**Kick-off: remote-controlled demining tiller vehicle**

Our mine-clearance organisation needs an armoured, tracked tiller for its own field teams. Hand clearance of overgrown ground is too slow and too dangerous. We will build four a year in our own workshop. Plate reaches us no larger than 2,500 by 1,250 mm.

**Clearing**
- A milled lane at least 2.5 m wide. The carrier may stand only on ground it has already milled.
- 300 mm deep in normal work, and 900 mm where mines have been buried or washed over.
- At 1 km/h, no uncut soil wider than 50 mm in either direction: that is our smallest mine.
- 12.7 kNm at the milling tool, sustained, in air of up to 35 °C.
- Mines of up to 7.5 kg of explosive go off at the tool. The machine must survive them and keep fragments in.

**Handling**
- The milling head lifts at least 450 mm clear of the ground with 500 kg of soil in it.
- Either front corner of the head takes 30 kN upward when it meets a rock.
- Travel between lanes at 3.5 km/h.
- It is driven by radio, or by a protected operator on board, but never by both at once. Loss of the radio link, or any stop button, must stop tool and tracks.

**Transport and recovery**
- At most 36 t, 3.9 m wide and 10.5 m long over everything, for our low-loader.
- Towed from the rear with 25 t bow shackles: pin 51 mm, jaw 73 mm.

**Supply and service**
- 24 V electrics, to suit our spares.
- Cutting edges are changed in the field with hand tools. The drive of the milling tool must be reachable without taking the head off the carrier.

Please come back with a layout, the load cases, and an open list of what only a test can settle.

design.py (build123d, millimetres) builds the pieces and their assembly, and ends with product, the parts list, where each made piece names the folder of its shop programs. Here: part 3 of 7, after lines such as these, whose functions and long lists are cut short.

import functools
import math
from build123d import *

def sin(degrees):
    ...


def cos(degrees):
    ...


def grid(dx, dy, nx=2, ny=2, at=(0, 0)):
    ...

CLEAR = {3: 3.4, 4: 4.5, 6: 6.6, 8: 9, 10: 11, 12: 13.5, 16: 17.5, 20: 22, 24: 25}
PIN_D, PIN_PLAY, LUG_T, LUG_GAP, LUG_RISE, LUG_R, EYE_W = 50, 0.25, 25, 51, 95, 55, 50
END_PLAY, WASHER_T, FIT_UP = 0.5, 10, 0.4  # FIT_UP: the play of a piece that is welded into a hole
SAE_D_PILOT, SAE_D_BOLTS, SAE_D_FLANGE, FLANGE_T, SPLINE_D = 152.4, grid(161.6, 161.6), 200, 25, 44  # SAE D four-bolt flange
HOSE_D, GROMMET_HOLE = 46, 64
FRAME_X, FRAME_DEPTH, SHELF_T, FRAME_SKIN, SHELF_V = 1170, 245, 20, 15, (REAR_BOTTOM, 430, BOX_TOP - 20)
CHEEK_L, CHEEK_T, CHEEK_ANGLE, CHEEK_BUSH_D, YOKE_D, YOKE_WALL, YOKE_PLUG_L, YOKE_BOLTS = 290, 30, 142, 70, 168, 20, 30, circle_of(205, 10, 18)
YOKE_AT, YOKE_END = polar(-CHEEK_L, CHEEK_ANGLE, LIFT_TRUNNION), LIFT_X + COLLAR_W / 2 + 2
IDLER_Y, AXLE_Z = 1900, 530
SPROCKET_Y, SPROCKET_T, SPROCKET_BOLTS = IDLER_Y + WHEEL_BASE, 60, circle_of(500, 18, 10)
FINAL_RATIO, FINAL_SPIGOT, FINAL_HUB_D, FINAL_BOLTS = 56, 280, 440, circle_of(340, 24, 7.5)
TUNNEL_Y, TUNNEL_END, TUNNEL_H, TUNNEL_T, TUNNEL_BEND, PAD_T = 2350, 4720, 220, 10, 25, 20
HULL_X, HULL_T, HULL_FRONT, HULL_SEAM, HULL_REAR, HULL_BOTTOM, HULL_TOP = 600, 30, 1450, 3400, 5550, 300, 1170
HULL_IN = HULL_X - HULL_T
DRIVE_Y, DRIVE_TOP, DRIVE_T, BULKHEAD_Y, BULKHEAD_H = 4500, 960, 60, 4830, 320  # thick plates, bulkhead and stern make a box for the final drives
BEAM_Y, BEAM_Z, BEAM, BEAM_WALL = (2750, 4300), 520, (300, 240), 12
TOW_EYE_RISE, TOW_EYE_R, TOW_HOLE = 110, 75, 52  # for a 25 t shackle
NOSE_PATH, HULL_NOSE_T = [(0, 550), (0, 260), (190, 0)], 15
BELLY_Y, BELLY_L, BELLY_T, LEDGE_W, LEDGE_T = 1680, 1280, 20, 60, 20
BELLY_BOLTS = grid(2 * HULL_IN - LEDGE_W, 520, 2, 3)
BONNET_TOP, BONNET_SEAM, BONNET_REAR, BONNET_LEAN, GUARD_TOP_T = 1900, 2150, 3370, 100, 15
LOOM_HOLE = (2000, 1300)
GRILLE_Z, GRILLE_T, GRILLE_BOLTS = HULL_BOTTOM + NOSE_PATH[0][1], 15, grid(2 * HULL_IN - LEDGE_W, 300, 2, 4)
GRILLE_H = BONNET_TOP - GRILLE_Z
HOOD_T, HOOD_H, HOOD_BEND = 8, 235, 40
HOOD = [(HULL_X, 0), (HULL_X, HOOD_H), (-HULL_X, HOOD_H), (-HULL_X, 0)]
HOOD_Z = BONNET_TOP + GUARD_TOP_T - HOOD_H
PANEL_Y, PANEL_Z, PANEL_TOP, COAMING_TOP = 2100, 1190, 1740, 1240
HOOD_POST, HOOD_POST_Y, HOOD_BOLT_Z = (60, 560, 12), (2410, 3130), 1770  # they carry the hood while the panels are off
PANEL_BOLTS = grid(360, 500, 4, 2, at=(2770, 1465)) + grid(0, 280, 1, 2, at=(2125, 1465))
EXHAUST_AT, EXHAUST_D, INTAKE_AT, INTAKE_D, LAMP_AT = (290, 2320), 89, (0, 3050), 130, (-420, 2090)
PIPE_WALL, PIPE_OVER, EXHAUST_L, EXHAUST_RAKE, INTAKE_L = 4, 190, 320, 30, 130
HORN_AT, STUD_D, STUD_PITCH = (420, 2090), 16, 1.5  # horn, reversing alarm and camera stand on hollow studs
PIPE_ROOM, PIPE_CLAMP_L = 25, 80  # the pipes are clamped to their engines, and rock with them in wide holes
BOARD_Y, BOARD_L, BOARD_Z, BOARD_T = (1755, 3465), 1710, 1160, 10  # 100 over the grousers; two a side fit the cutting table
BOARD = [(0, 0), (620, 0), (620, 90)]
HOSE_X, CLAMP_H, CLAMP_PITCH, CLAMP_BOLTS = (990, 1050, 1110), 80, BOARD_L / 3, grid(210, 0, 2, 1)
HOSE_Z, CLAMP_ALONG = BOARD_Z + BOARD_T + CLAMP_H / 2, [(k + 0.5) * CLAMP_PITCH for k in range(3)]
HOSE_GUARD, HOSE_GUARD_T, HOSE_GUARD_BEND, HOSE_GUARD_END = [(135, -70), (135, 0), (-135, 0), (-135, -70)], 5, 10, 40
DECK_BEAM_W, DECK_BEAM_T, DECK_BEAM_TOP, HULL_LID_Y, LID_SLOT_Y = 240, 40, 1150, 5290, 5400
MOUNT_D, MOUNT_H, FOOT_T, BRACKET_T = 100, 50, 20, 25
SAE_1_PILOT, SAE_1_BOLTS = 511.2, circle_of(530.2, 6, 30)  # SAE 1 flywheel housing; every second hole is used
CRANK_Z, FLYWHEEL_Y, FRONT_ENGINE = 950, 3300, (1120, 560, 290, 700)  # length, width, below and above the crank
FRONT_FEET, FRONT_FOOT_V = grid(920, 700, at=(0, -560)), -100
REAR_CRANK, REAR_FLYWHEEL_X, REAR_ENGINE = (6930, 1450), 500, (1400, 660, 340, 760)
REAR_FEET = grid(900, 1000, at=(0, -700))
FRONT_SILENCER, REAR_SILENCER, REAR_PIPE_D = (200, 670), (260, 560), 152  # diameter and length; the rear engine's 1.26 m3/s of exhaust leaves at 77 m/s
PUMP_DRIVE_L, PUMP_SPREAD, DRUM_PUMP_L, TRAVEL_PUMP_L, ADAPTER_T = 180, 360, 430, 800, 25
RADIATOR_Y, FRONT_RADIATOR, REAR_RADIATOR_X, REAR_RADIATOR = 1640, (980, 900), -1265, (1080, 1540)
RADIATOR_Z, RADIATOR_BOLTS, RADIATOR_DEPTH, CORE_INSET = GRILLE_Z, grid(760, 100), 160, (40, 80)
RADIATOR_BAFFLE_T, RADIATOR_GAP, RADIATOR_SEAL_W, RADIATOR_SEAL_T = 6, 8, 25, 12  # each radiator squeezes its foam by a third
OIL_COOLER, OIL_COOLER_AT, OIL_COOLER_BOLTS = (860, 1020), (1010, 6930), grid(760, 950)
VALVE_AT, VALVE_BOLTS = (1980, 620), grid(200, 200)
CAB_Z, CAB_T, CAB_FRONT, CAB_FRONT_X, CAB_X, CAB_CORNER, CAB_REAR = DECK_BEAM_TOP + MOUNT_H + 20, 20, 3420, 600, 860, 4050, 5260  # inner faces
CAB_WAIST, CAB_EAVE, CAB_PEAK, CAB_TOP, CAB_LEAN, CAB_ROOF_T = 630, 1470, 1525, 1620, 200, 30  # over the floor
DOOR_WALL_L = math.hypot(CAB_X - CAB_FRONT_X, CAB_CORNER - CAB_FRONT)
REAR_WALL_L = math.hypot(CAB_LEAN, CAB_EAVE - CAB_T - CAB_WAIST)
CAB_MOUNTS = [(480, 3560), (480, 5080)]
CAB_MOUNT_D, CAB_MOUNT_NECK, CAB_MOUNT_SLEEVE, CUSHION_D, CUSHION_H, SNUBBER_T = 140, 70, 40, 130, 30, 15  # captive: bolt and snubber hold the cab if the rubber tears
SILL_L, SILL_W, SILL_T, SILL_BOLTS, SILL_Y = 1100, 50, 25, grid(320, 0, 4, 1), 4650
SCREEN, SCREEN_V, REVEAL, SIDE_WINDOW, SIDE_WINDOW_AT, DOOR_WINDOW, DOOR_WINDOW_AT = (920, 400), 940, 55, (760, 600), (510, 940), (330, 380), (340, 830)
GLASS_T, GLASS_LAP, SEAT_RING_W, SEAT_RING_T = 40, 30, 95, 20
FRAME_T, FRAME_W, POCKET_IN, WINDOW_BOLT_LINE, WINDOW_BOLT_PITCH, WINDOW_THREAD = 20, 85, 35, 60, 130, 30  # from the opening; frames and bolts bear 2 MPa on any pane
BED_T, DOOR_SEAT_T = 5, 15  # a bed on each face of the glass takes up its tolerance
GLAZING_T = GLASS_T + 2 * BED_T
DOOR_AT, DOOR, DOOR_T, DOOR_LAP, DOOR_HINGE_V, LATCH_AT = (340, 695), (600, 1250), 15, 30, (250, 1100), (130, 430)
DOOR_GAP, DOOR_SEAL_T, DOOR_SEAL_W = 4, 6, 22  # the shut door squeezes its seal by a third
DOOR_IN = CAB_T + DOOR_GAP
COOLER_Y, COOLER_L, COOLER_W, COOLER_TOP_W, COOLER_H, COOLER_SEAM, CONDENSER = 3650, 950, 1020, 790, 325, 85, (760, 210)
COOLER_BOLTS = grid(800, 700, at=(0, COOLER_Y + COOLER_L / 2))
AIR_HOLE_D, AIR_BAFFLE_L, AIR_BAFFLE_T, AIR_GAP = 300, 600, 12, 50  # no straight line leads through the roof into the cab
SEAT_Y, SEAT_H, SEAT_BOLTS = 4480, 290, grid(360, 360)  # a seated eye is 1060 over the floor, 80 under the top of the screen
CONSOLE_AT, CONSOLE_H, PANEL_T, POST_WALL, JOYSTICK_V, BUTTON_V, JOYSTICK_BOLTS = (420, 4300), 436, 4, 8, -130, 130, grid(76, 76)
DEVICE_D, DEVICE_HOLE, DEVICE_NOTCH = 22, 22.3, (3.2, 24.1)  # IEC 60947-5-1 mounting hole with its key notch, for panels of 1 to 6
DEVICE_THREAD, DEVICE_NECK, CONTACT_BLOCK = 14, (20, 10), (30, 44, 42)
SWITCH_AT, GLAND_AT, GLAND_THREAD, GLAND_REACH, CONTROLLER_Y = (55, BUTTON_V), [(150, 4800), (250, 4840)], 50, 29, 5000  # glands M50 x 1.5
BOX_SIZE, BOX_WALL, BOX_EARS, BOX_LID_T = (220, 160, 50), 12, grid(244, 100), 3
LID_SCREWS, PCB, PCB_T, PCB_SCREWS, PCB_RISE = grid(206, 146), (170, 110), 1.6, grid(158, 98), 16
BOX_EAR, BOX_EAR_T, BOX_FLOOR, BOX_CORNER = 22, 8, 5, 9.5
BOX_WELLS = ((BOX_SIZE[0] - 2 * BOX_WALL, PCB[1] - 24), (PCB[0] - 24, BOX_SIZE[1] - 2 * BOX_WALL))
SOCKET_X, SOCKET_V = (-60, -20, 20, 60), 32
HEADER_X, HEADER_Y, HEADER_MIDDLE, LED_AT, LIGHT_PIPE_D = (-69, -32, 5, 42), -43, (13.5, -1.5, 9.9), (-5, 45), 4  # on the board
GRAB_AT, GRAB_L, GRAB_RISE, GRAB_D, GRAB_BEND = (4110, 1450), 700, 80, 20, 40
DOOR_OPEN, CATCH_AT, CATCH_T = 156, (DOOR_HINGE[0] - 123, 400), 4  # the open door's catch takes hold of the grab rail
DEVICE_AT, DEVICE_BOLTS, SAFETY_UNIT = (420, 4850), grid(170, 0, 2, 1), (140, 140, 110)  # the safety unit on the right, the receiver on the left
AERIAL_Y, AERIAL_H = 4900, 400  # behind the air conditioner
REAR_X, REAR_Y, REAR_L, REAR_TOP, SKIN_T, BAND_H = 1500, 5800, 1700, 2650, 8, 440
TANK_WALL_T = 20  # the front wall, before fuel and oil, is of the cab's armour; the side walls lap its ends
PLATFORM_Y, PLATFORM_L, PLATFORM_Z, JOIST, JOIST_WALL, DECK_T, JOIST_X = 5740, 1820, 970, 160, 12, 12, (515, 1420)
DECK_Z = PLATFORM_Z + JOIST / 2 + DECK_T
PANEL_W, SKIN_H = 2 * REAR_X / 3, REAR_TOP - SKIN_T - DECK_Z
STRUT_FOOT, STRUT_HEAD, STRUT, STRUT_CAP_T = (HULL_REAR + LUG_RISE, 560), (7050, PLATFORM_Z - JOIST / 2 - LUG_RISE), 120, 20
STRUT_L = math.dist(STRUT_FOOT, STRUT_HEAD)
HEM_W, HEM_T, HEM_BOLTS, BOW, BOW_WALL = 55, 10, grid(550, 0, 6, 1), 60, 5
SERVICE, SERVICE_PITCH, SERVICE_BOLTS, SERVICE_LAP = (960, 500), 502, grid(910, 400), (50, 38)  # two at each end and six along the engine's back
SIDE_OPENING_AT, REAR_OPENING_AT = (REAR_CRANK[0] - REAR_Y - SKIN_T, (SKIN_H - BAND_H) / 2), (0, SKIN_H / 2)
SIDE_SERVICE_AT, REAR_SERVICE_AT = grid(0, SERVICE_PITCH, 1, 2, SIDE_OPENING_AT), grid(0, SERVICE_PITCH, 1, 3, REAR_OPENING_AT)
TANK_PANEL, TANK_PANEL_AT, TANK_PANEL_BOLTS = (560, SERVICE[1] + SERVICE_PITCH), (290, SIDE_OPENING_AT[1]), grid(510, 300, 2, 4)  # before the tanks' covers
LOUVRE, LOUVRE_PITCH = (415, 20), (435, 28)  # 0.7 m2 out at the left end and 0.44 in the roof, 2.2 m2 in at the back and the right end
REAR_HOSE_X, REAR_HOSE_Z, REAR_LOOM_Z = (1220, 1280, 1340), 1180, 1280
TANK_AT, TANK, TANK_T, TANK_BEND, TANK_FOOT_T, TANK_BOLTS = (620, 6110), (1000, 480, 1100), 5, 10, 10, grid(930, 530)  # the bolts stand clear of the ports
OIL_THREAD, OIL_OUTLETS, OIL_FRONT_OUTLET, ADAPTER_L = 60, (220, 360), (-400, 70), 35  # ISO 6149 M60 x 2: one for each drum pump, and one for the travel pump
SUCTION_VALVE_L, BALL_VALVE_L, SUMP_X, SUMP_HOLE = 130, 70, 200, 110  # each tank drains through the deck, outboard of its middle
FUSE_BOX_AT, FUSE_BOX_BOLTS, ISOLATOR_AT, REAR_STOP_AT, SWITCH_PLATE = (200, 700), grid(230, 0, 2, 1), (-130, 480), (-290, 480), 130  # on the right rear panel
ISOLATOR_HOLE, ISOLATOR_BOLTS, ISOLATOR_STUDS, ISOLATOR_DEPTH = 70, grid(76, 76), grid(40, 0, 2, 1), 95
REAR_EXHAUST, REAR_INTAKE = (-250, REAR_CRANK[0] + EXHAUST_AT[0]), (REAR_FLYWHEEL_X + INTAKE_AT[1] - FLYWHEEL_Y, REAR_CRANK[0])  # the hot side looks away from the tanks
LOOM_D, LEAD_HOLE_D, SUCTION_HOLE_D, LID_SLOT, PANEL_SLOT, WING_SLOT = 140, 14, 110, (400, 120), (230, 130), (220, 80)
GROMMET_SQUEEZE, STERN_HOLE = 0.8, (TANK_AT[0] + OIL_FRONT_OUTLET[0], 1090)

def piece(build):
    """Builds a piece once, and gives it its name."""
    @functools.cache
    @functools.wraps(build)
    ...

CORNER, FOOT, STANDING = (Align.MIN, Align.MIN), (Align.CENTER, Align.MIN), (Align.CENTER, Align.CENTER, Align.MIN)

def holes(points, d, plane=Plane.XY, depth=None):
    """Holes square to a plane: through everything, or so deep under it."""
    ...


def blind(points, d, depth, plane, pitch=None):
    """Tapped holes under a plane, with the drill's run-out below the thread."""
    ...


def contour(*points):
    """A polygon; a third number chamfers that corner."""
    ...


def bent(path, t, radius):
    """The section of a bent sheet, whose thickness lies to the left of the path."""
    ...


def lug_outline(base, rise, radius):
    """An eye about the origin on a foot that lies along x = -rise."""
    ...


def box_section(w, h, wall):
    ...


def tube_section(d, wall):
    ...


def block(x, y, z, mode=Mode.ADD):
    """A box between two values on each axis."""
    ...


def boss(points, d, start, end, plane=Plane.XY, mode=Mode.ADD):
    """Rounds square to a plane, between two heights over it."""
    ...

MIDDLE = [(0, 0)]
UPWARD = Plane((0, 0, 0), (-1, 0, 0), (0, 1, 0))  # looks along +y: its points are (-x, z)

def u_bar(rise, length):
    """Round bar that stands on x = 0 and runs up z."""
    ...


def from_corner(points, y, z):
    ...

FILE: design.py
@piece
def make_front_hull_side():
    corner, length, height = (HULL_FRONT, HULL_BOTTOM), HULL_SEAM - HULL_FRONT, HULL_TOP - HULL_BOTTOM
    coaming = [(BONNET_REAR, HULL_TOP), (BONNET_REAR, COAMING_TOP), (BONNET_SEAM, COAMING_TOP), (BONNET_SEAM, HULL_TOP)]
    with BuildPart() as part:
        with BuildSketch():
            contour(*NOSE_PATH[1:], (length, 0), (length, height), *from_corner(coaming, *corner), (0, height))
            with Locations(from_corner([(BEAM_Y[0], BEAM_Z)], *corner)):
                RectangleRounded(BEAM[0] + FIT_UP, BEAM[1] + FIT_UP, 2 * BEAM_WALL, mode=Mode.SUBTRACT)
        extrude(amount=HULL_T)
        holes(from_corner([p for p in PANEL_BOLTS if p[1] < COAMING_TOP], *corner), 8)
        holes(from_corner([(VALVE_AT[0] + u, VALVE_AT[1] + v) for u, v in VALVE_BOLTS], *corner), 12)
    return part.part


@piece
def make_rear_hull_side():
    """About the sprocket's axis; it is cut away for the drive plate."""
    outline = [(HULL_SEAM, HULL_BOTTOM), (DRIVE_Y, HULL_BOTTOM), (DRIVE_Y, DRIVE_TOP), (HULL_REAR, DRIVE_TOP), (HULL_REAR, HULL_TOP), (HULL_SEAM, HULL_TOP)]
    with BuildPart() as part:
        with BuildSketch():
            contour(*from_corner(outline, SPROCKET_Y, AXLE_Z))
            with Locations((BEAM_Y[1] - SPROCKET_Y, BEAM_Z - AXLE_Z)):
                RectangleRounded(BEAM[0] + FIT_UP, BEAM[1] + FIT_UP, 2 * BEAM_WALL, mode=Mode.SUBTRACT)
        extrude(amount=HULL_T)
    return part.part


@piece
def make_drive_plate():
    """About the sprocket's axis. It carries the overhung final drive between bulkhead and stern, and ends in a towing eye."""
    eye = (HULL_REAR + TOW_EYE_RISE - SPROCKET_Y, HULL_BOTTOM + TOW_EYE_R - AXLE_Z)
    with BuildPart() as part:
        with BuildSketch():
            with Locations((DRIVE_Y - SPROCKET_Y, HULL_BOTTOM - AXLE_Z)):
                Rectangle(HULL_REAR - DRIVE_Y, DRIVE_TOP - HULL_BOTTOM, align=CORNER)
            with Locations(eye):
                Circle(TOW_EYE_R)
                Rectangle(TOW_EYE_RISE, 2 * TOW_EYE_R, align=(Align.MAX, Align.CENTER))
        extrude(amount=DRIVE_T)
        chamfer(part.edges().filter_by(Axis.Z).group_by(Axis.X)[0].sort_by(Axis.Y)[-1], 3)  # clears the hull side's inside corner
        holes(MIDDLE, FINAL_SPIGOT + 1)
        holes([eye], TOW_HOLE)
        holes(FINAL_BOLTS, CLEAR[20])
    return part.part


@piece
def make_drive_bulkhead():
    """Ties the two drive plates; it stands on the ledges, under the hoses."""
    with BuildPart() as part:
        with BuildSketch():
            Rectangle(2 * HULL_IN, BULKHEAD_H, align=FOOT)
        extrude(amount=HULL_T)
    return part.part


@piece
def make_hull_nose():
    with BuildPart() as part:
        with BuildSketch():
            bent(NOSE_PATH, HULL_NOSE_T, 3 * HULL_NOSE_T)
        extrude(amount=2 * HULL_IN)
    return part.part


@piece
def make_hull_stern():
    with BuildPart() as part:
        with BuildSketch():
            Rectangle(2 * HULL_IN, HULL_TOP - HULL_BOTTOM, align=FOOT)
        extrude(amount=HULL_T)
        holes(from_corner([STERN_HOLE], 0, HULL_BOTTOM), SUCTION_HOLE_D)
    return part.part


@piece
def make_hull_lid():
    with BuildPart() as part:
        with BuildSketch():
            Rectangle(2 * HULL_X - 20, HULL_REAR - HULL_LID_Y - 10, align=FOOT)
            with Locations((0, LID_SLOT_Y - HULL_LID_Y)):
                SlotOverall(*LID_SLOT, mode=Mode.SUBTRACT)
        extrude(amount=DECK_T)
    return part.part


@piece
def make_belly_ledge():
    with BuildPart() as part:
        with BuildSketch():
            Rectangle(LEDGE_W, 3 * BELLY_L)
        extrude(amount=LEDGE_T)
        holes([(0, k * BELLY_L + v) for k in (-1, 0, 1) for u, v in BELLY_BOLTS if u > 0], 16)
    return part.part


@piece
def make_belly_guard():
    with BuildPart() as part:
        with BuildSketch():
            RectangleRounded(2 * HULL_IN - 20, BELLY_L - 20, 20)
        extrude(amount=BELLY_T)
        holes(BELLY_BOLTS, CLEAR[16])
        holes(MIDDLE, 60)  # drain
    return part.part


@piece
def make_deck_beam():
    with BuildPart() as part:
        with BuildSketch():
            Rectangle(2 * HULL_IN, DECK_BEAM_W)
        extrude(amount=DECK_BEAM_T)
        holes(grid(2 * CAB_MOUNTS[0][0], 0, 2, 1), CAB_MOUNT_NECK + 1)
    return part.part


@piece
def make_engine_bracket():
    with BuildPart() as part:
        with BuildSketch():
            contour((-60, -60), (HULL_IN - FRONT_FEET[-1][0], -110), (HULL_IN - FRONT_FEET[-1][0], 110), (-60, 60))
        extrude(amount=BRACKET_T)
        holes(MIDDLE, CLEAR[16])
    return part.part


@piece
def make_radiator_shelf():
    """About the radiator's middle. It reaches the nose, so that no air comes round underneath."""
    front = HULL_FRONT + HULL_NOSE_T - RADIATOR_Y
    with BuildPart() as part:
        with BuildSketch():
            with Locations((0, front)):
                Rectangle(2 * HULL_IN, RADIATOR_DEPTH / 2 - front, align=FOOT)
        extrude(amount=SHELF_T)
        holes(RADIATOR_BOLTS, CLEAR[12])
    return part.part


def round_front_radiator(gap, mode=Mode.ADD):
    Rectangle(FRONT_RADIATOR[0] + 2 * gap, FRONT_RADIATOR[1] + gap, align=FOOT, mode=mode)


@piece
def make_radiator_baffle():
    """Shuts the bay round the front radiator, so that its fan draws only through the grille."""
    with BuildPart() as part:
        with BuildSketch():
            Rectangle(2 * HULL_IN, BONNET_TOP - RADIATOR_Z, align=FOOT)
            round_front_radiator(RADIATOR_GAP, Mode.SUBTRACT)
        extrude(amount=RADIATOR_BAFFLE_T)
    return part.part


@piece
def make_radiator_seal():
    """Drawn at its free thickness."""
    with BuildPart() as part:
        with BuildSketch():
            round_front_radiator(RADIATOR_GAP)
            round_front_radiator(RADIATOR_GAP - RADIATOR_SEAL_T, Mode.SUBTRACT)
        extrude(amount=RADIATOR_SEAL_W / 2, both=True)
    return part.part


@piece
def make_guard_side():
    corner, length, height = (HULL_FRONT, HULL_TOP), BONNET_SEAM - HULL_FRONT, BONNET_TOP - HULL_TOP
    with BuildPart() as part:
        with BuildSketch():
            contour((0, 0), (length, 0, 3), (length, height), (-BONNET_LEAN, height))
        extrude(amount=HULL_T)
        holes(from_corner([YOKE_AT], *corner), YOKE_D + FIT_UP)
        holes(from_corner([LOOM_HOLE], *corner), LOOM_D)
        holes(from_corner([p for p in PANEL_BOLTS if p[0] < BONNET_SEAM], *corner), 8)
    return part.part


@piece
def make_guard_top():
    with BuildPart() as part:
        with BuildSketch():
            Rectangle(2 * HULL_X - 20, BONNET_SEAM - HULL_FRONT + BONNET_LEAN - 2, align=FOOT)
        extrude(amount=GUARD_TOP_T)
        holes(from_corner([LAMP_AT, HORN_AT], 0, HULL_FRONT - BONNET_LEAN), STUD_D)
    return part.part


@piece
def make_grille_post():
    with BuildPart() as part:
        with BuildSketch():
            Rectangle(LEDGE_W, GRILLE_H)
        extrude(amount=LEDGE_T)
        holes([(0, v) for u, v in GRILLE_BOLTS if u > 0], 16)
    return part.part


@piece
def make_grille():
    with BuildPart() as part:
        with BuildSketch():
            RectangleRounded(2 * HULL_IN - 20, GRILLE_H - 10, 15)
            with GridLocations(58, 0, 17, 1):
                SlotOverall(GRILLE_H - 120, 30, rotation=90, mode=Mode.SUBTRACT)
        extrude(amount=GRILLE_T)
        holes(GRILLE_BOLTS, CLEAR[16])
    return part.part


@piece
def make_hood():
    """z runs forward from its rear edge."""
    with BuildPart() as part:
        with BuildSketch():
            bent(HOOD, HOOD_T, HOOD_BEND)
        extrude(amount=BONNET_REAR - BONNET_SEAM)
        for (x, y), d in ((EXHAUST_AT, EXHAUST_D), (INTAKE_AT, INTAKE_D)):
            holes([(x, BONNET_REAR - y)], d + 2 * PIPE_ROOM, Plane.XZ)
        holes([(z - HOOD_Z, BONNET_REAR - y) for y, z in PANEL_BOLTS if z > HOOD_Z], 8, Plane.YZ)
        holes([(HOOD_BOLT_Z - HOOD_Z, BONNET_REAR - y) for y in HOOD_POST_Y], CLEAR[8], Plane.YZ)
    return part.part


@piece
def make_hood_post():
    with BuildPart() as part:
        with BuildSketch():
            Rectangle(*HOOD_POST[:2], align=FOOT)
        extrude(amount=HOOD_POST[2])
        holes([(0, HOOD_BOLT_Z - COAMING_TOP)], 8)
    return part.part


@piece
def make_engine_panel():
    with BuildPart() as part:
        with BuildSketch():
            Rectangle(BONNET_REAR - PANEL_Y, PANEL_TOP - PANEL_Z, align=CORNER)
            fillet(vertices(), 15)
            with Locations((720, 270)), GridLocations(500, 48, 2, 9):
                SlotOverall(420, 22, mode=Mode.SUBTRACT)
        extrude(amount=HOOD_T)
        holes(from_corner(PANEL_BOLTS, PANEL_Y, PANEL_Z), CLEAR[8])
    return part.part


def stack(d, length):
    with BuildPart() as part:
        with BuildSketch():
            tube_section(d, PIPE_WALL)
        extrude(amount=length + d)
        split(bisect_by=Plane((0, 0, length), z_dir=(0, sin(EXHAUST_RAKE), cos(EXHAUST_RAKE))), keep=Keep.BOTTOM)
    return part.part


def pipe(d, length):
    with BuildPart() as part:
        with BuildSketch():
            tube_section(d, PIPE_WALL)
        extrude(amount=length)
    return part.part


def pipe_clamp(d):
    """A wide band that seals and grips a butt joint; its screws are in the ear."""
    with BuildPart() as part:
        boss(MIDDLE, d + 4, -PIPE_CLAMP_L / 2, PIPE_CLAMP_L / 2)
        block((0, d / 2 + 20), (-12, 12), (-PIPE_CLAMP_L / 2, PIPE_CLAMP_L / 2))
        holes(MIDDLE, d)
    return part.part


def precleaner(d):
    with BuildPart() as part:
        with BuildSketch(Plane.XZ):
            with BuildLine():
                Polyline((0, 112), (0, 108), (110, 85), (d / 2, 10), (d / 2, -40), (d / 2 + 8, -40), (d / 2 + 8, 0), (100, 20), (190, 20), (190, 35))
                ThreePointArc((190, 35), (105, 92), (0, 112))
            make_face()
        revolve(axis=Axis.Z)
    return part.part


@piece
def make_exhaust_stack():
    return stack(EXHAUST_D, EXHAUST_L)


@piece
def make_intake_pipe():
    return pipe(INTAKE_D, INTAKE_L)


@piece
def make_precleaner():
    return precleaner(INTAKE_D)


@piece
def make_stack_clamp():
    return pipe_clamp(EXHAUST_D)


@piece
def make_intake_clamp():
    return pipe_clamp(INTAKE_D)


@piece
def make_work_lamp():
    """Its lead runs down the hollow stalk."""
    with BuildPart() as part:
        boss(MIDDLE, STUD_D, -GUARD_TOP_T, 0)
        boss(MIDDLE, 26, 0, 190)
        boss([(0, 215)], 90, -40, 35, Plane.XZ)
        boss([(0, 215)], 76, 31, 35, Plane.XZ, Mode.SUBTRACT)
    return part.part


def sounder(wall):
    """It sounds toward -y; its lead runs down the hollow stud."""
    with BuildPart() as part:
        boss(MIDDLE, STUD_D, -wall, 0)
        boss(MIDDLE, 26, 0, 25)
        boss([(0, 65)], 95, -25, 25, Plane.XZ)
        boss([(0, 65)], 75, 19, 25, Plane.XZ, Mode.SUBTRACT)
    return part.part


@piece
def make_horn():
    return sounder(GUARD_TOP_T)


@piece
def make_running_board():
    with BuildPart() as part:
        with BuildSketch():
            bent(BOARD, BOARD_T, TUNNEL_BEND)
        extrude(amount=BOARD_L)
        holes([(HOSE_X[1] - HULL_X + u, z) for z in CLAMP_ALONG for u, v in CLAMP_BOLTS], 10, Plane.XZ)
    return part.part


@piece
def make_hose_clamp():
    with BuildPart() as part:
        block((-120, 120), (-20, 20), (0, CLAMP_H))
        holes([(x - HOSE_X[1], CLAMP_H / 2) for x in HOSE_X], HOSE_D + 2, Plane.XZ)
        holes(CLAMP_BOLTS, CLEAR[10])
    return part.part


@piece
def make_hose_guard():
    """Keeps boots off the hoses, and a jet of oil off the driver. z runs from the seam between the two boards."""
    with BuildPart() as part:
        with BuildSketch():
            bent(HOSE_GUARD, HOSE_GUARD_T, HOSE_GUARD_BEND)
        extrude(amount=CLAMP_ALONG[-1] + HOSE_GUARD_END - 1)
        holes([(u, z - 1) for z in CLAMP_ALONG for u, v in CLAMP_BOLTS], CLEAR[10], Plane.XZ)
    return part.part

# ================================================================ Engines, pumps and valves
def diesel(size, feet, foot_v, hot, silencer, exhaust_y, exhaust_d, intake_d):
    """An in-line six about its crank at the flywheel face, which looks along +y. hot: the hand of x on which the exhaust lies."""
    length, width, below, above = size
    front, half = 80 - length, 0.36 * width
    with BuildPart() as part:
        boss(MIDDLE, 560, -150, 0, UPWARD)
        with BuildSketch(Plane.XZ.offset(150)):
            contour((0, -below), (0.6 * half, -below), (0.9 * half, -120), (half, -120), (half, 120), (0.75 * half, 220), (0.75 * half, above - 130), (0.6 * half, above - 130), (0.6 * half, above - 30, 20), (0, above - 30))
            mirror(about=Plane.YZ)
        extrude(amount=-150 - front)
        for x, y in feet:
            block(sorted((0, x + math.copysign(MOUNT_D / 2, x))), (y - 50, y + 50), (foot_v, foot_v + FOOT_T))
            block(sorted((0, 0.75 * x)), (y - 10, y + 10), (foot_v, foot_v + 110))
        boss(MIDDLE, 240, -length, front, UPWARD)  # damper and pulley
        boss([(half, 260)], 170, front, front + 220, UPWARD)  # alternator
        boss([(half + 40, 90)], 120, -470, -150, UPWARD)  # starter
        boss([(s * (0.75 * half + 30), above - 220) for s in (1, -1)], 110, front + 60, -220, UPWARD)  # manifolds
        boss([(-length / 2, above - 160)], 210, *sorted((hot * 0.75 * half, hot * (EXHAUST_AT[0] + 40))), Plane.YZ)  # turbocharger
        boss([(-hot * EXHAUST_AT[0], above + 10)], silencer[0], 150 - length / 2 - silencer[1], 150 - length / 2, UPWARD)  # silencer
        boss([(INTAKE_AT[1] - FLYWHEEL_Y, above)], 240, *sorted((-hot * 320, hot * 150)), Plane.YZ)  # air cleaner
        for at, d in (((hot * EXHAUST_AT[0], exhaust_y), exhaust_d), ((0, INTAKE_AT[1] - FLYWHEEL_Y), intake_d)):
            boss([at], d, above, above + PIPE_OVER)
            boss([at], d - 2 * PIPE_WALL, above + 20, above + PIPE_OVER, mode=Mode.SUBTRACT)
        boss(MIDDLE, SAE_1_PILOT, -100, 0, UPWARD, Mode.SUBTRACT)
        holes(SAE_1_BOLTS, 10, UPWARD, 25)
        holes(feet, CLEAR[16])
    return part.part


@piece
def make_front_engine():
    return diesel(FRONT_ENGINE, FRONT_FEET, FRONT_FOOT_V, 1, FRONT_SILENCER, EXHAUST_AT[1] - FLYWHEEL_Y, EXHAUST_D, INTAKE_D)


@piece
def make_rear_engine():
    return diesel(REAR_ENGINE, REAR_FEET, DECK_Z + MOUNT_H - REAR_CRANK[1], -1, REAR_SILENCER, REAR_EXHAUST[0] - REAR_FLYWHEEL_X, REAR_PIPE_D, REAR_PIPE_D)


@piece
def make_rubber_mount():
    with BuildPart() as part:
        boss(MIDDLE, MOUNT_D, 0, MOUNT_H)
        for z in (0, MOUNT_H - 23):
            boss(MIDDLE, 16, z, z + 23, mode=Mode.SUBTRACT)
    return part.part


def cooling_core(width, height):
    """A core between its tanks, with a shrouded fan on +y."""
    fan, half, (side, end) = min(width, height) - 100, RADIATOR_DEPTH / 2, CORE_INSET
    with BuildPart() as part:
        block((-width / 2, width / 2), (-half, half), (0, height))
        for y in (-half, half / 2):
            block((side - width / 2, width / 2 - side), (y, y + half / 2), (end, height - end), Mode.SUBTRACT)
        boss([(0, height / 2)], fan, half / 2, 180, UPWARD)
        boss([(0, height / 2)], fan - 12, half / 2, 180, UPWARD, Mode.SUBTRACT)
        boss([(0, height / 2)], 180, half / 2, 175, UPWARD)
        with BuildSketch(UPWARD.offset(140)):
            with Locations((0, height / 2)), PolarLocations(0, 7):
                contour((70, -25), (fan / 2 - 30, -70), (fan / 2 - 30, 70), (70, 25))
        extrude(amount=10)
    return part.part


def radiator(width, height):
    with BuildPart() as part:
        add(cooling_core(width, height))
        boss(RADIATOR_BOLTS, 12, 0, 25, mode=Mode.SUBTRACT)
    return part.part


OIL_COOLER_FACE = Plane((0, -RADIATOR_DEPTH / 2, OIL_COOLER[1] / 2), (1, 0, 0), (0, -1, 0))


@piece
def make_oil_cooler():
    """It hangs by its face under the roof's louvres."""
    with BuildPart() as part:
        add(cooling_core(*OIL_COOLER))
        holes(OIL_COOLER_BOLTS, 12, OIL_COOLER_FACE, 25)
    return part.part


@piece
def make_front_radiator():
    return radiator(*FRONT_RADIATOR)


@piece
def make_rear_radiator():
    return radiator(*REAR_RADIATOR)


@piece
def make_travel_pump():
    """Two variable pumps, and a gear pump with one section for the cylinders and one for the fan."""
    with BuildPart() as part:
        boss(MIDDLE, SAE_1_PILOT - 0.1, -8, 0, UPWARD)
        boss(MIDDLE, 560, 0, ADAPTER_T, UPWARD)
        boss(MIDDLE, 200, ADAPTER_T, 650, UPWARD)
        for y in (120, 400):
            block((-130, 130), (y, y + 220), (-115, 115))
            block((-50, 50), (y + 50, y + 170), (115, 140))  # swash plate control
        boss(MIDDLE, 150, 650, TRAVEL_PUMP_L, UPWARD)
        holes(SAE_1_BOLTS, CLEAR[10], UPWARD)
    return part.part


@piece
def make_pump_drive():
    pads = grid(PUMP_SPREAD, 0, 2, 1)
    with BuildPart() as part:
        boss(MIDDLE, SAE_1_PILOT - 0.1, -8, 0, UPWARD)
        boss(MIDDLE, 560, 0, ADAPTER_T, UPWARD)
        with BuildSketch(UPWARD.offset(ADAPTER_T)):
            RectangleRounded(PUMP_SPREAD + 220, 220, 25)
            Circle(190)
        extrude(amount=PUMP_DRIVE_L - ADAPTER_T)
        holes(SAE_1_BOLTS, CLEAR[10], UPWARD)
        holes(pads, SAE_D_PILOT, UPWARD.offset(PUMP_DRIVE_L), 14)
        holes([(p[0] + u, v) for p in pads for u, v in SAE_D_BOLTS], 20, UPWARD.offset(PUMP_DRIVE_L), 35)
    return part.part


@piece
def make_drum_pump():
    with BuildPart() as part:
        boss(MIDDLE, SAE_D_PILOT - 0.06, -12, 0, UPWARD)
        with BuildSketch(UPWARD):
            RectangleRounded(SAE_D_FLANGE, SAE_D_FLANGE, 19)
        extrude(amount=FLANGE_T)
        boss(MIDDLE, 176, FLANGE_T, DRUM_PUMP_L, UPWARD)
        block((-55, 55), (90, DRUM_PUMP_L - 30), (-130, 150))
        block((-130, 130), (110, 300), (-55, 55))
        holes(SAE_D_BOLTS, CLEAR[20], UPWARD)
    return part.part


@piece
def make_valve_block():
    with BuildPart() as part:
        block((-120, 120), (-120, 120), (0, 15))
        block((-85, 85), (-75, 75), (15, 160))
        boss(grid(90, 80), 45, 160, 230)  # solenoids
        holes(VALVE_BOLTS, CLEAR[12])
    return part.part


# ================================================================ Cab
@piece
def make_cab_mount():
    """Its neck goes through the deck beam, and its steel sleeve on to the snubber, so that the bolt clamps steel only."""
    with BuildPart() as part:
        boss(MIDDLE, CAB_MOUNT_D, 0, MOUNT_H)
        boss(MIDDLE, CAB_MOUNT_NECK, -DECK_BEAM_T, 0)
        boss(MIDDLE, CAB_MOUNT_SLEEVE, -DECK_BEAM_T - CUSHION_H, -DECK_BEAM_T)
        holes(MIDDLE, CLEAR[24])
    return part.part


@piece
def make_rebound_cushion():
    with BuildPart() as part:
        boss(MIDDLE, CUSHION_D, 0, CUSHION_H)
        holes(MIDDLE, CAB_MOUNT_SLEEVE)
    return part.part


@piece
def make_snubber_washer():
    with BuildPart() as part:
        with BuildSketch():
            Circle(CUSHION_D / 2)
        extrude(amount=SNUBBER_T)
        holes(MIDDLE, CLEAR[24])
    return part.part


@piece
def make_loom_gland():
    """Its seal has a hole for each cable; it is drawn as one bore"""
    with BuildPart() as part:
        boss(MIDDLE, GLAND_THREAD, -GLAND_REACH, 0)
        with BuildSketch():
            RegularPolygon(29, 6, major_radius=False)
        extrude(amount=8)
        boss(MIDDLE, 56, 8, 38)
        holes(MIDDLE, 36)
    return part.part


@piece
def make_gland_nut():
    with BuildPart() as part:
        with BuildSketch():
            RegularPolygon(29, 6, major_radius=False)
        extrude(amount=6)
        holes(MIDDLE, GLAND_THREAD)
    return part.part


def window_bolts(size):
    """Evenly round the opening."""
    line = [s + 2 * WINDOW_BOLT_LINE for s in size]
    nx, ny = (math.ceil(s / WINDOW_BOLT_PITCH) for s in line)
    return grid(line[0] / nx, line[1], nx + 1, 2) + grid(line[0], line[1] / ny, 2, ny - 1)


def window(size, at):
    """Cuts a window's opening into the sketch."""
    with Locations(at):
        RectangleRounded(*size, 30, mode=Mode.SUBTRACT)


def glass(size):
    with BuildPart() as part:
        with BuildSketch():
            RectangleRounded(size[0] + 2 * GLASS_LAP, size[1] + 2 * GLASS_LAP, 30)
        extrude(amount=GLASS_T)
    return part.part


def glass_bed(size):
    with BuildPart() as part:
        with BuildSketch():
            RectangleRounded(size[0] + 2 * GLASS_LAP, size[1] + 2 * GLASS_LAP, 30)
            window(size, (0, 0))
        extrude(amount=BED_T)
    return part.part


def window_ring(size, width, t):
    with BuildPart() as part:
        with BuildSketch():
            RectangleRounded(size[0] + 2 * width, size[1] + 2 * width, 20)
            window(size, (0, 0))
        extrude(amount=t)
    return part.part


def window_frame(size):
    with BuildPart() as part:
        add(window_ring(size, FRAME_W, FRAME_T))
        holes(window_bolts(size), CLEAR[16])
    return part.part


def window_pocket(size):
    """A solid rim round the pane, welded inside and outside. The frame is bolted down on it, so that a blast bends neither and the bolts don't squeeze the glass."""
    with BuildPart() as part:
        with BuildSketch():
            RectangleRounded(size[0] + 2 * FRAME_W, size[1] + 2 * FRAME_W, 20)
            RectangleRounded(size[0] + 2 * POCKET_IN, size[1] + 2 * POCKET_IN, POCKET_IN, mode=Mode.SUBTRACT)
        extrude(amount=GLAZING_T)
        blind(window_bolts(size), 16, WINDOW_THREAD, Plane.XY.offset(GLAZING_T))
    return part.part


@piece
def make_screen_glass():
    return glass(SCREEN)


@piece
def make_side_glass():
    return glass(SIDE_WINDOW)


@piece
def make_door_glass():
    return glass(DOOR_WINDOW)


@piece
def make_screen_bed():
    return glass_bed(SCREEN)


@piece
def make_side_bed():
    return glass_bed(SIDE_WINDOW)


@piece
def make_door_bed():
    return glass_bed(DOOR_WINDOW)


@piece
def make_screen_frame():
    return window_frame(SCREEN)


@piece
def make_side_frame():
    return window_frame(SIDE_WINDOW)


@piece
def make_door_frame():
    return window_frame(DOOR_WINDOW)


@piece
def make_screen_pocket():
    return window_pocket(SCREEN)


@piece
def make_side_pocket():
    return window_pocket(SIDE_WINDOW)


@piece
def make_door_pocket():
    return window_pocket(DOOR_WINDOW)


@piece
def make_screen_seat():
    return window_ring(SCREEN, SEAT_RING_W, SEAT_RING_T)


@piece
def make_door_seat():
    return window_ring(DOOR_WINDOW, SEAT_RING_W, DOOR_SEAT_T)


@piece
def make_cab_floor():
    """One half; y from the front wall's inner face. Its bolt holes are drilled once the halves are welded."""
    def near(points):
        return [(x, y - CAB_FRONT) for x, y in points if x > 0]
    with BuildPart() as part:
        with BuildSketch():
            contour((0, -CAB_T), (CAB_FRONT_X + 14, -CAB_T), (CAB_X + CAB_T, CAB_CORNER - CAB_FRONT - 5), (CAB_X + CAB_T, CAB_REAR + CAB_T - CAB_FRONT), (0, CAB_REAR + CAB_T - CAB_FRONT))
        extrude(amount=CAB_T)
        holes(near(CAB_MOUNTS), CLEAR[24])
        holes(near(GLAND_AT), GLAND_THREAD + 1)
        holes(near([p for u, v in SILL_BOLTS for p in ((u, CAB_FRONT + SILL_W / 2), (u, CAB_REAR - SILL_W / 2), (CAB_X - SILL_W / 2, SILL_Y + u))]), CLEAR[16])
        holes(near([(u, SEAT_Y + v) for u, v in SEAT_BOLTS]), CLEAR[12])
        holes(near([(u, CONTROLLER_Y + v) for u, v in BOX_EARS] + [(DEVICE_AT[0] + u, DEVICE_AT[1]) for u, v in DEVICE_BOLTS]), 6)
    return part.part


@piece
def make_cab_front():
    with BuildPart() as part:
        with BuildSketch():
            Rectangle(2 * CAB_FRONT_X, CAB_TOP, align=FOOT)
            with Locations((0, SCREEN_V)):
                RectangleRounded(SCREEN[0] + 2 * REVEAL, SCREEN[1] + 2 * REVEAL, 10, mode=Mode.SUBTRACT)
        extrude(amount=CAB_T)
    return part.part


@piece
def make_door_wall():
    with BuildPart() as part:
        with BuildSketch():
            contour((0, 0), (DOOR_WALL_L, 0), (DOOR_WALL_L, CAB_EAVE), (0, CAB_PEAK))
            with Locations(DOOR_AT):
                RectangleRounded(DOOR[0] - 2 * DOOR_LAP, DOOR[1] - 2 * DOOR_LAP, 30, mode=Mode.SUBTRACT)
        extrude(amount=CAB_T)
    return part.part


@piece
def make_door():
    with BuildPart() as part:
        with BuildSketch():
            with Locations(DOOR_AT):
                RectangleRounded(*DOOR, 25)
            with Locations(DOOR_WINDOW_AT):
                RectangleRounded(DOOR_WINDOW[0] + 2 * REVEAL, DOOR_WINDOW[1] + 2 * REVEAL, 10, mode=Mode.SUBTRACT)
        extrude(amount=DOOR_T)
        holes([LATCH_AT], 30)
    return part.part


@piece
def make_door_seal():
    """Drawn at its free thickness."""
    inset = (DOOR_LAP - DOOR_SEAL_W) / 2
    with BuildPart() as part:
        with BuildSketch():
            RectangleRounded(DOOR[0] - 2 * inset, DOOR[1] - 2 * inset, 34 + DOOR_SEAL_W)
            RectangleRounded(DOOR[0] - 2 * (inset + DOOR_SEAL_W), DOOR[1] - 2 * (inset + DOOR_SEAL_W), 34, mode=Mode.SUBTRACT)
        extrude(amount=DOOR_SEAL_T)
    return part.part


@piece
def make_hinge_post():
    """The half on the wall, about the pin; x points to the wall. The upper hinge is welded on upside down, so that no jolt lifts the door off."""
    with BuildPart() as part:
        boss(MIDDLE, 28, -70, 0)
        boss(MIDDLE, 15.8, 0, 45)
        block((0, 16), (-8, 8), (-70, 0))
    return part.part


@piece
def make_hinge_socket():
    """The half on the door; x points to the door's edge."""
    with BuildPart() as part:
        boss(MIDDLE, 28, 0.2, 70)
        block((0, 16), (-8, 8), (0.2, 70))
        boss(MIDDLE, 16, 0, 48, mode=Mode.SUBTRACT)
    return part.part


@piece
def make_latch_body():
    """On the door's inner face, z outward."""
    with BuildPart() as part:
        boss(MIDDLE, 60, -DOOR_IN, 0)
        boss(MIDDLE, 29.8, 0, DOOR_T + 2)
        holes(MIDDLE, 20)
    return part.part


@piece
def make_latch_tongue():
    """Its ramps draw the door in onto the seal."""
    with BuildPart() as part:
        boss(MIDDLE, 19.8, -DOOR_IN - 10, DOOR_T + 2.2)
        block((-6, 6), (-6, 6), (0, DOOR_T + 40))
        with BuildSketch(Plane.YZ.offset(-95)):
            with Locations((0, -DOOR_IN - 10)):
                contour((-18, 0), (18, 0), (18, 6), (6, 9.7), (-6, 9.7), (-18, 6))
        extrude(amount=115)
        with BuildSketch(Plane.XZ):
            with Locations((-95, -DOOR_IN - 10)):
                contour((0, 5), (20, 10), (0, 10))
        extrude(amount=18, both=True, mode=Mode.SUBTRACT)
        block((0, 150), (-10, 10), (-DOOR_IN - 50, -DOOR_IN - 35))
        boss(MIDDLE, 24, -DOOR_IN - 50, -DOOR_IN - 10)
    return part.part


@piece
def make_door_handle():
    with BuildPart() as part:
        boss(MIDDLE, 36, DOOR_T + 2.2, DOOR_T + 50)
        block((0, 160), (-11, 11), (DOOR_T + 35, DOOR_T + 50))
        block((-6, 6), (-6, 6), (0, DOOR_T + 41), Mode.SUBTRACT)
    return part.part


@piece
def make_door_catch():
    """Its sprung pawl and release are inside the jaws."""
    with BuildPart() as part:
        block((-32, 32), (-25, 25), (0, 34))
        block((-19, 19), (-25, 25), (CATCH_T, 34), Mode.SUBTRACT)
    return part.part


@piece
def make_cab_side():
    length = CAB_REAR + CAB_T - CAB_CORNER
    with BuildPart() as part:
        with BuildSketch():
            contour((0, 0), (length, 0), (length, CAB_WAIST), (length - CAB_LEAN, CAB_EAVE), (0, CAB_EAVE))
            window(SIDE_WINDOW, SIDE_WINDOW_AT)
        extrude(amount=CAB_T)
    return part.part


@piece
def make_cab_lower_back():
    with BuildPart() as part:
        with BuildSketch():
            Rectangle(2 * CAB_X, CAB_WAIST, align=FOOT)
        extrude(amount=CAB_T)
    return part.part


@piece
def make_cab_upper_back():
    with BuildPart() as part:
        with BuildSketch():
            Rectangle(2 * CAB_X, REAR_WALL_L)
            window(SCREEN, (0, 0))
        extrude(amount=CAB_T)
    return part.part


@piece
def make_cab_shoulder():
    length = CAB_REAR - CAB_LEAN - CAB_FRONT
    with BuildPart() as part:
        with BuildSketch():
            contour((-CAB_T, 0), (0, 0), (CAB_X - CAB_FRONT_X, CAB_CORNER - CAB_FRONT), (CAB_X - CAB_FRONT_X, length), (-CAB_T, length))
        extrude(amount=CAB_T)
    return part.part


@piece
def make_crown_side():
    with BuildPart() as part:
        with BuildSketch():
            Rectangle(CAB_REAR - CAB_LEAN - CAB_FRONT, CAB_TOP - CAB_EAVE, align=CORNER)
        extrude(amount=CAB_T)
    return part.part


@piece
def make_crown_back():
    with BuildPart() as part:
        with BuildSketch():
            Rectangle(2 * (CAB_FRONT_X - CAB_T), CAB_TOP - CAB_EAVE + CAB_T, align=FOOT)
        extrude(amount=CAB_T)
    return part.part


@piece
def make_cab_roof():
    """y from the front wall's inner face."""
    with BuildPart() as part:
        with BuildSketch():
            with Locations((0, -3 * CAB_T)):
                Rectangle(2 * CAB_FRONT_X + 16, CAB_REAR - CAB_LEAN - CAB_FRONT + 5 * CAB_T, align=FOOT)
            fillet(vertices(), 15)
        extrude(amount=CAB_ROOF_T)
        holes([(0, COOLER_Y + COOLER_L / 2 - CAB_FRONT)], AIR_HOLE_D)
        holes([(0, AERIAL_Y - CAB_FRONT)], 16)
        holes([(x, y - CAB_FRONT) for x, y in COOLER_BOLTS], CLEAR[12])
    return part.part


@piece
def make_air_baffle():
    with BuildPart() as part:
        with BuildSketch():
            Rectangle(2 * (CAB_FRONT_X - CAB_T), AIR_BAFFLE_L)
        extrude(amount=AIR_BAFFLE_T)
    return part.part


@piece
def make_aerial():
    """Its lead runs down the hollow stud."""
    with BuildPart() as part:
        boss(MIDDLE, 16, -CAB_ROOF_T, 0)
        boss(MIDDLE, 40, 0, 25)
        boss(MIDDLE, 22, 25, 90)  # spring foot
        boss(MIDDLE, 8, 90, AERIAL_H)
    return part.part


@piece
def make_cab_sill():
    """Drilled through the floor's holes and tapped, with the welded shell standing on the floor."""
    with BuildPart() as part:
        with BuildSketch():
            Rectangle(SILL_L, SILL_W)
        extrude(amount=SILL_T)
        holes(SILL_BOLTS, 16)
    return part.part


@piece
def make_grab_rail():
    return u_bar(GRAB_RISE, GRAB_L)


@piece
def make_cooler_hood():
    """Roof air conditioner; y from its front."""
    with BuildPart() as part:
        with BuildSketch(Plane.XZ):
            contour((-COOLER_W / 2, 0), (COOLER_W / 2, 0), (COOLER_W / 2 - 55, 190), (COOLER_TOP_W / 2, COOLER_H), (-COOLER_TOP_W / 2, COOLER_H), (55 - COOLER_W / 2, 190))
            fillet(vertices().group_by(Axis.Y)[-1], 50)
        extrude(amount=-COOLER_L)
        block((-CONDENSER[0] / 2, CONDENSER[0] / 2), (0, 30), (15, 15 + CONDENSER[1]), Mode.SUBTRACT)
        block((-360, 360), (50, COOLER_L - 20), (0, COOLER_H - 15), Mode.SUBTRACT)
        for side in (1, -1):
            block(sorted((side * CONDENSER[0] / 2, side * COOLER_W / 2)), (0, 30), (COOLER_SEAM - 12, COOLER_SEAM + 12), Mode.SUBTRACT)
            block(sorted((side * (COOLER_W / 2 - 45), side * COOLER_W / 2)), (0, COOLER_L), (COOLER_SEAM - 12, COOLER_SEAM + 12), Mode.SUBTRACT)
        boss([(x, y - COOLER_Y) for x, y in COOLER_BOLTS], 12, 0, 25, mode=Mode.SUBTRACT)
    return part.part


@piece
def make_cooler_condenser():
    """The finned core in the hood's front, with the seal that runs round the hood."""
    with BuildPart() as part:
        block((-CONDENSER[0] / 2, CONDENSER[0] / 2), (4, 30), (15, 15 + CONDENSER[1]))
        with BuildSketch(Plane.XZ.offset(-4)):
            with Locations((0, 15 + CONDENSER[1] / 2)), GridLocations(0, 22, 1, 9):
                Rectangle(CONDENSER[0] - 30, 8)
        extrude(amount=-10, mode=Mode.SUBTRACT)
        for side in (1, -1):
            block(sorted((side * CONDENSER[0] / 2, side * (COOLER_W / 2 - 22))), (2, 30), (COOLER_SEAM - 12, COOLER_SEAM + 12))
            block(sorted((side * (COOLER_W / 2 - 45), side * (COOLER_W / 2 - 22))), (2, COOLER_L), (COOLER_SEAM - 12, COOLER_SEAM + 12))
    return part.part


@piece
def make_seat():
    with BuildPart() as part:
        block((-205, 205), (-205, 205), (0, 20))
        block((-140, 140), (-150, 150), (20, SEAT_H - 125))
        with BuildSketch(Plane.YZ):
            with Locations((0, SEAT_H)):
                contour((-270, -125), (240, -125), (350, 615), (260, 625), (160, -5), (-270, 5))
            fillet(vertices(), 30)
        extrude(amount=240, both=True)
        holes(SEAT_BOLTS, 12, Plane.XY.offset(20), 20)
    return part.part


@piece
def make_console_post():
    with BuildPart() as part:
        with BuildSketch():
            box_section(80, 80, POST_WALL)
        extrude(amount=CONSOLE_H)
        holes([(0, 60)], 8, Plane.YZ)  # vent
    return part.part


def device_holes(points):
    """Cuts keyed holes for 22 mm devices into the sketch."""
    with Locations(*points):
        Circle(DEVICE_HOLE / 2, mode=Mode.SUBTRACT)
        Rectangle(DEVICE_NOTCH[0], DEVICE_NOTCH[1] - DEVICE_HOLE / 2, align=FOOT, mode=Mode.SUBTRACT)


def device_barrel():
    """What a 22 mm device has behind its bezel: a key, the thread for its nut, and the neck for its contact block."""
    boss(MIDDLE, DEVICE_D, -DEVICE_THREAD, 0)
    block((-1.4, 1.4), (0, 12.6), (0.5 - PANEL_T, 0))
    boss(MIDDLE, DEVICE_NECK[0], -DEVICE_THREAD - DEVICE_NECK[1], -DEVICE_THREAD)


@piece
def make_console_plate():
    with BuildPart() as part:
        with BuildSketch():
            RectangleRounded(180, 420, 30)
            device_holes([(0, BUTTON_V), SWITCH_AT])
        extrude(amount=PANEL_T)
        holes([(0, JOYSTICK_V)], 64)
        holes([(u, JOYSTICK_V + v) for u, v in JOYSTICK_BOLTS], 6)
    return part.part


@piece
def make_panel_nut():
    with BuildPart() as part:
        with BuildSketch():
            RegularPolygon(14, 6, major_radius=False)
        extrude(amount=6)
        holes(MIDDLE, DEVICE_D)
    return part.part


@piece
def make_contact_block():
    with BuildPart() as part:
        Box(*CONTACT_BLOCK, align=STANDING)
        boss(MIDDLE, DEVICE_NECK[0], 0, DEVICE_NECK[1], mode=Mode.SUBTRACT)
    return part.part


@piece
def make_joystick():
    with BuildPart() as part:
        block((-48, 48), (-48, 48), (0, 4))
        boss(MIDDLE, 62, -70, 0)
        with BuildSketch(Plane.XZ):
            contour((0, 4), (36, 4), (12, 60), (12, 80), (22, 110), (22, 190, 10), (0, 190))
        revolve(axis=Axis.Z)
        holes(JOYSTICK_BOLTS, CLEAR[6])
    return part.part


@piece
def make_stop_button():
    with BuildPart() as part:
        device_barrel()
        with BuildSketch(Plane.XZ):
            contour((0, 0), (16, 0), (16, 18), (10, 18), (10, 26), (22, 26), (22, 42, 6), (0, 42))
        revolve(axis=Axis.Z)
    return part.part


@piece
def make_reset_button():
    with BuildPart() as part:
        device_barrel()
        boss(MIDDLE, 30, 0, 10)
        boss(MIDDLE, 22, 10, 13)
    return part.part


@piece
def make_mode_key():
    with BuildPart() as part:
        device_barrel()
        boss(MIDDLE, 30, 0, 18)
        block((-1.5, 1.5), (-12, 12), (18, 44))
    return part.part


@piece
def make_safety_unit():
    w, d, h = SAFETY_UNIT
    with BuildPart() as part:
        block((-95, 95), (-d / 2, d / 2), (0, 4))
        block((-w / 2, w / 2), (-d / 2, d / 2), (4, h))
        holes(DEVICE_BOLTS, CLEAR[6])
    return part.part


@piece
def make_display():
    with BuildPart() as part:
        device_barrel()
        boss(MIDDLE, 34, 0, 90)
        block((-20, 20), (-100, 100), (85, 225))
        block((17, 20), (-85, 85), (105, 210), Mode.SUBTRACT)
    return part.part


@piece
def make_receiver():
    with BuildPart() as part:
        block((-95, 95), (-50, 50), (0, 4))
        block((-70, 70), (-50, 50), (4, 55))
        boss(MIDDLE, 14, 55, 75)  # coaxial socket
        holes(DEVICE_BOLTS, CLEAR[6])
    return part.part


@piece
def make_controller_box():
    w, d, h = BOX_SIZE
    with BuildPart() as part:
        block((-w / 2 - BOX_EAR, w / 2 + BOX_EAR), (-d / 2, d / 2), (0, BOX_EAR_T))
        block((-w / 2, w / 2), (-d / 2, d / 2), (BOX_EAR_T, h))
        with BuildSketch(Plane.XY.offset(PCB_RISE)):
            RectangleRounded(w - 2 * BOX_WALL, d - 2 * BOX_WALL, BOX_CORNER)
        extrude(amount=h, mode=Mode.SUBTRACT)
        with BuildSketch(Plane.XY.offset(BOX_FLOOR)):  # room for the leads; the board rests on the corners
            for size in BOX_WELLS:
                RectangleRounded(*size, BOX_CORNER)
        extrude(amount=PCB_RISE, mode=Mode.SUBTRACT)
        holes(BOX_EARS, CLEAR[6])
        blind(LID_SCREWS, 4, 10, Plane.XY.offset(h))
        blind(PCB_SCREWS, 3, 8, Plane.XY.offset(PCB_RISE))
        holes([(x, SOCKET_V) for x in SOCKET_X], 20, Plane.XZ.offset(d / 2), BOX_WALL + 1)  # M20 x 1.5
    return part.part


@piece
def make_controller_lid():
    with BuildPart() as part:
        with BuildSketch():
            RectangleRounded(*BOX_SIZE[:2], 3)
        extrude(amount=BOX_LID_T)
        holes(LID_SCREWS, CLEAR[4])
        holes([LED_AT], LIGHT_PIPE_D + 0.2)
    return part.part


@piece
def make_light_pipe():
    with BuildPart() as part:
        boss(MIDDLE, LIGHT_PIPE_D, -32, 0)
        boss(MIDDLE, LIGHT_PIPE_D + 2, 0, 1.5)
    return part.part


@piece
def make_controller_board():
    with BuildPart() as part:
        with BuildSketch():
            Rectangle(*PCB)
        extrude(amount=PCB_T)
        holes(PCB_SCREWS, 3.2)
    return part.part


@piece
def make_controller_socket():
    with BuildPart() as part:
        boss(MIDDLE, 20, -BOX_WALL, 0)
        with BuildSketch():
            RegularPolygon(12, 6, major_radius=False)
        extrude(amount=5)
        boss(MIDDLE, 23, 5, 25)
    return part.part


# ================================================================ Rear unit
@piece
def make_cross_joist():
    with BuildPart() as part:
        with BuildSketch():
            box_section(JOIST, JOIST, JOIST_WALL)
        extrude(amount=REAR_X, both=True)
    return part.part


@piece
def make_long_joist():
    with BuildPart() as part:
        with BuildSketch():
            box_section(JOIST, JOIST, JOIST_WALL)
        extrude(amount=PLATFORM_L / 2 - JOIST, both=True)
    return part.part


@piece
def make_strut_eye():
    """Tacked with its pin in the mating lugs and the platform on trestles behind the hull, then welded."""
    with BuildPart() as part:
        with BuildSketch():
            lug_outline(116, LUG_RISE, LUG_R)
        extrude(amount=EYE_W)
        holes(MIDDLE, PIN_D)
    return part.part


@piece
def make_strut_cap():
    with BuildPart() as part:
        with BuildSketch():
            RectangleRounded(STRUT + 22, STRUT + 22, 20)
        extrude(amount=STRUT_CAP_T)
        holes([(0, 42)], 8)  # vent
    return part.part


@piece
def make_strut_tube():
    with BuildPart() as part:
        with BuildSketch(Plane.YZ):
            box_section(STRUT, STRUT, JOIST_WALL)
        extrude(amount=STRUT_L - 2 * (LUG_RISE + STRUT_CAP_T))
    return part.part


def deck(middle):
    """Its bolt holes are drilled on the welded platform, through the hems and the feet that stand on it."""
    def own(points):
        return [(x - middle, y - PLATFORM_Y) for x, y in points if abs(x - middle) < PANEL_W / 2]
    with BuildPart() as part:
        with BuildSketch():
            Rectangle(PANEL_W, PLATFORM_L, align=FOOT)
        extrude(amount=DECK_T)
        tanks = [(side * TANK_AT[0] + u, TANK_AT[1] + v) for side in (1, -1) for u, v in TANK_BOLTS]
        hems = [(u, y) for u, v in HEM_BOLTS for y in (REAR_Y - HEM_W / 2, REAR_Y + REAR_L + HEM_W / 2)]
        for points, d in ((tanks + hems, 10), ([(REAR_FLYWHEEL_X + v, REAR_CRANK[0] + u) for u, v in REAR_FEET], CLEAR[16]),
                          ([(REAR_RADIATOR_X + v, REAR_CRANK[0] + u) for u, v in RADIATOR_BOLTS], CLEAR[12]), (grid(2 * (TANK_AT[0] + SUMP_X), 0, 2, 1, (0, TANK_AT[1])), SUMP_HOLE)):
            if own(points):
                holes(own(points), d)
    return part.part


@piece
def make_left_deck():
    return deck(-PANEL_W)


@piece
def make_middle_deck():
    return deck(0)


@piece
def make_right_deck():
    return deck(PANEL_W)


@piece
def make_wing_panel():
    with BuildPart() as part:
        with BuildSketch():
            with Locations((-PANEL_W / 2, 0)):
                Rectangle(PANEL_W - SKIN_T, SKIN_H, align=CORNER)
            with Locations((REAR_HOSE_X[1] - PANEL_W, REAR_HOSE_Z - DECK_Z)):
                SlotOverall(*WING_SLOT, mode=Mode.SUBTRACT)
        extrude(amount=TANK_WALL_T)
    return part.part


@piece
def make_loom_panel():
    with BuildPart() as part:
        with BuildSketch():
            Rectangle(PANEL_W, SKIN_H, align=FOOT)
            with Locations((0, REAR_LOOM_Z - DECK_Z)):
                SlotOverall(*PANEL_SLOT, mode=Mode.SUBTRACT)
        extrude(amount=TANK_WALL_T)
        holes([(TANK_AT[0] + OIL_FRONT_OUTLET[0], TANK_FOOT_T + OIL_FRONT_OUTLET[1])], SUCTION_HOLE_D)
    return part.part


def service_opening(at, panels):
    """Cuts the opening behind a stack of service panels into the sketch; gives the places of their bolts."""
    with Locations(at):
        RectangleRounded(SERVICE[0] - 2 * SERVICE_LAP[0], SERVICE[1] + (len(panels) - 1) * SERVICE_PITCH - 2 * SERVICE_LAP[1], 30, mode=Mode.SUBTRACT)
    return [(a + u, b + v) for a, b in panels for u, v in SERVICE_BOLTS]


def louvres(at, rows, turn=0, mode=Mode.SUBTRACT):
    with Locations(Location(at, turn)), GridLocations(*LOUVRE_PITCH, 2, rows):
        SlotOverall(*LOUVRE, mode=mode)


@piece
def make_vent_panel():
    with BuildPart() as part:
        with BuildSketch():
            Rectangle(PANEL_W, SKIN_H, align=FOOT)
            bolts = service_opening(REAR_OPENING_AT, REAR_SERVICE_AT)
        extrude(amount=SKIN_T)
        holes(bolts, 8)
    return part.part


@piece
def make_switch_panel():
    with BuildPart() as part:
        with BuildSketch():
            Rectangle(PANEL_W, SKIN_H, align=FOOT)
            with Locations(REAR_STOP_AT):
                RectangleRounded(SWITCH_PLATE - 40, SWITCH_PLATE - 40, 10, mode=Mode.SUBTRACT)
        extrude(amount=SKIN_T)
        holes([ISOLATOR_AT], ISOLATOR_HOLE)
        holes([(at[0] + u, at[1] + v) for at, bolts in ((FUSE_BOX_AT, FUSE_BOX_BOLTS), (ISOLATOR_AT, ISOLATOR_BOLTS)) for u, v in bolts], 6)
    return part.part


@piece
def make_switch_plate():
    """Thin enough for the rear stop button's nut."""
    with BuildPart() as part:
        with BuildSketch():
            RectangleRounded(SWITCH_PLATE, SWITCH_PLATE, 10)
            device_holes(MIDDLE)
        extrude(amount=PANEL_T)
    return part.part


@piece
def make_side_band():
    with BuildPart() as part:
        with BuildSketch():
            Rectangle(REAR_L - 2 * SKIN_T, BAND_H, align=CORNER)
            louvres((SIDE_OPENING_AT[0], BAND_H / 2), 13)
        extrude(amount=SKIN_T)
    return part.part


@piece
def make_service_frame():
    with BuildPart() as part:
        with BuildSketch():
            Rectangle(REAR_L - 2 * SKIN_T, SKIN_H - BAND_H, align=CORNER)
            bolts = service_opening(SIDE_OPENING_AT, SIDE_SERVICE_AT)
            with Locations(TANK_PANEL_AT):
                RectangleRounded(TANK_PANEL[0] - 2 * SERVICE_LAP[0], TANK_PANEL[1] - 2 * SERVICE_LAP[1], 30, mode=Mode.SUBTRACT)
        extrude(amount=SKIN_T)
        holes(bolts + [(TANK_PANEL_AT[0] + u, TANK_PANEL_AT[1] + v) for u, v in TANK_PANEL_BOLTS], 8)
    return part.part


@piece
def make_tank_panel():
    with BuildPart() as part:
        with BuildSketch():
            RectangleRounded(*TANK_PANEL, 15)
        extrude(amount=SKIN_T)
        holes(TANK_PANEL_BOLTS, CLEAR[8])
    return part.part


@piece
def make_service_panel():
    with BuildPart() as part:
        with BuildSketch():
            RectangleRounded(*SERVICE, 15)
            louvres((0, 0), 15)
        extrude(amount=SKIN_T)
        holes(SERVICE_BOLTS, CLEAR[8])
    return part.part


def round_rear_core(margin, mode=Mode.ADD):
    with Locations((0, REAR_RADIATOR[1] / 2)):
        RectangleRounded(*(size - 2 * (inset - margin) for size, inset in zip(REAR_RADIATOR, CORE_INSET)), 20 + margin, mode=mode)
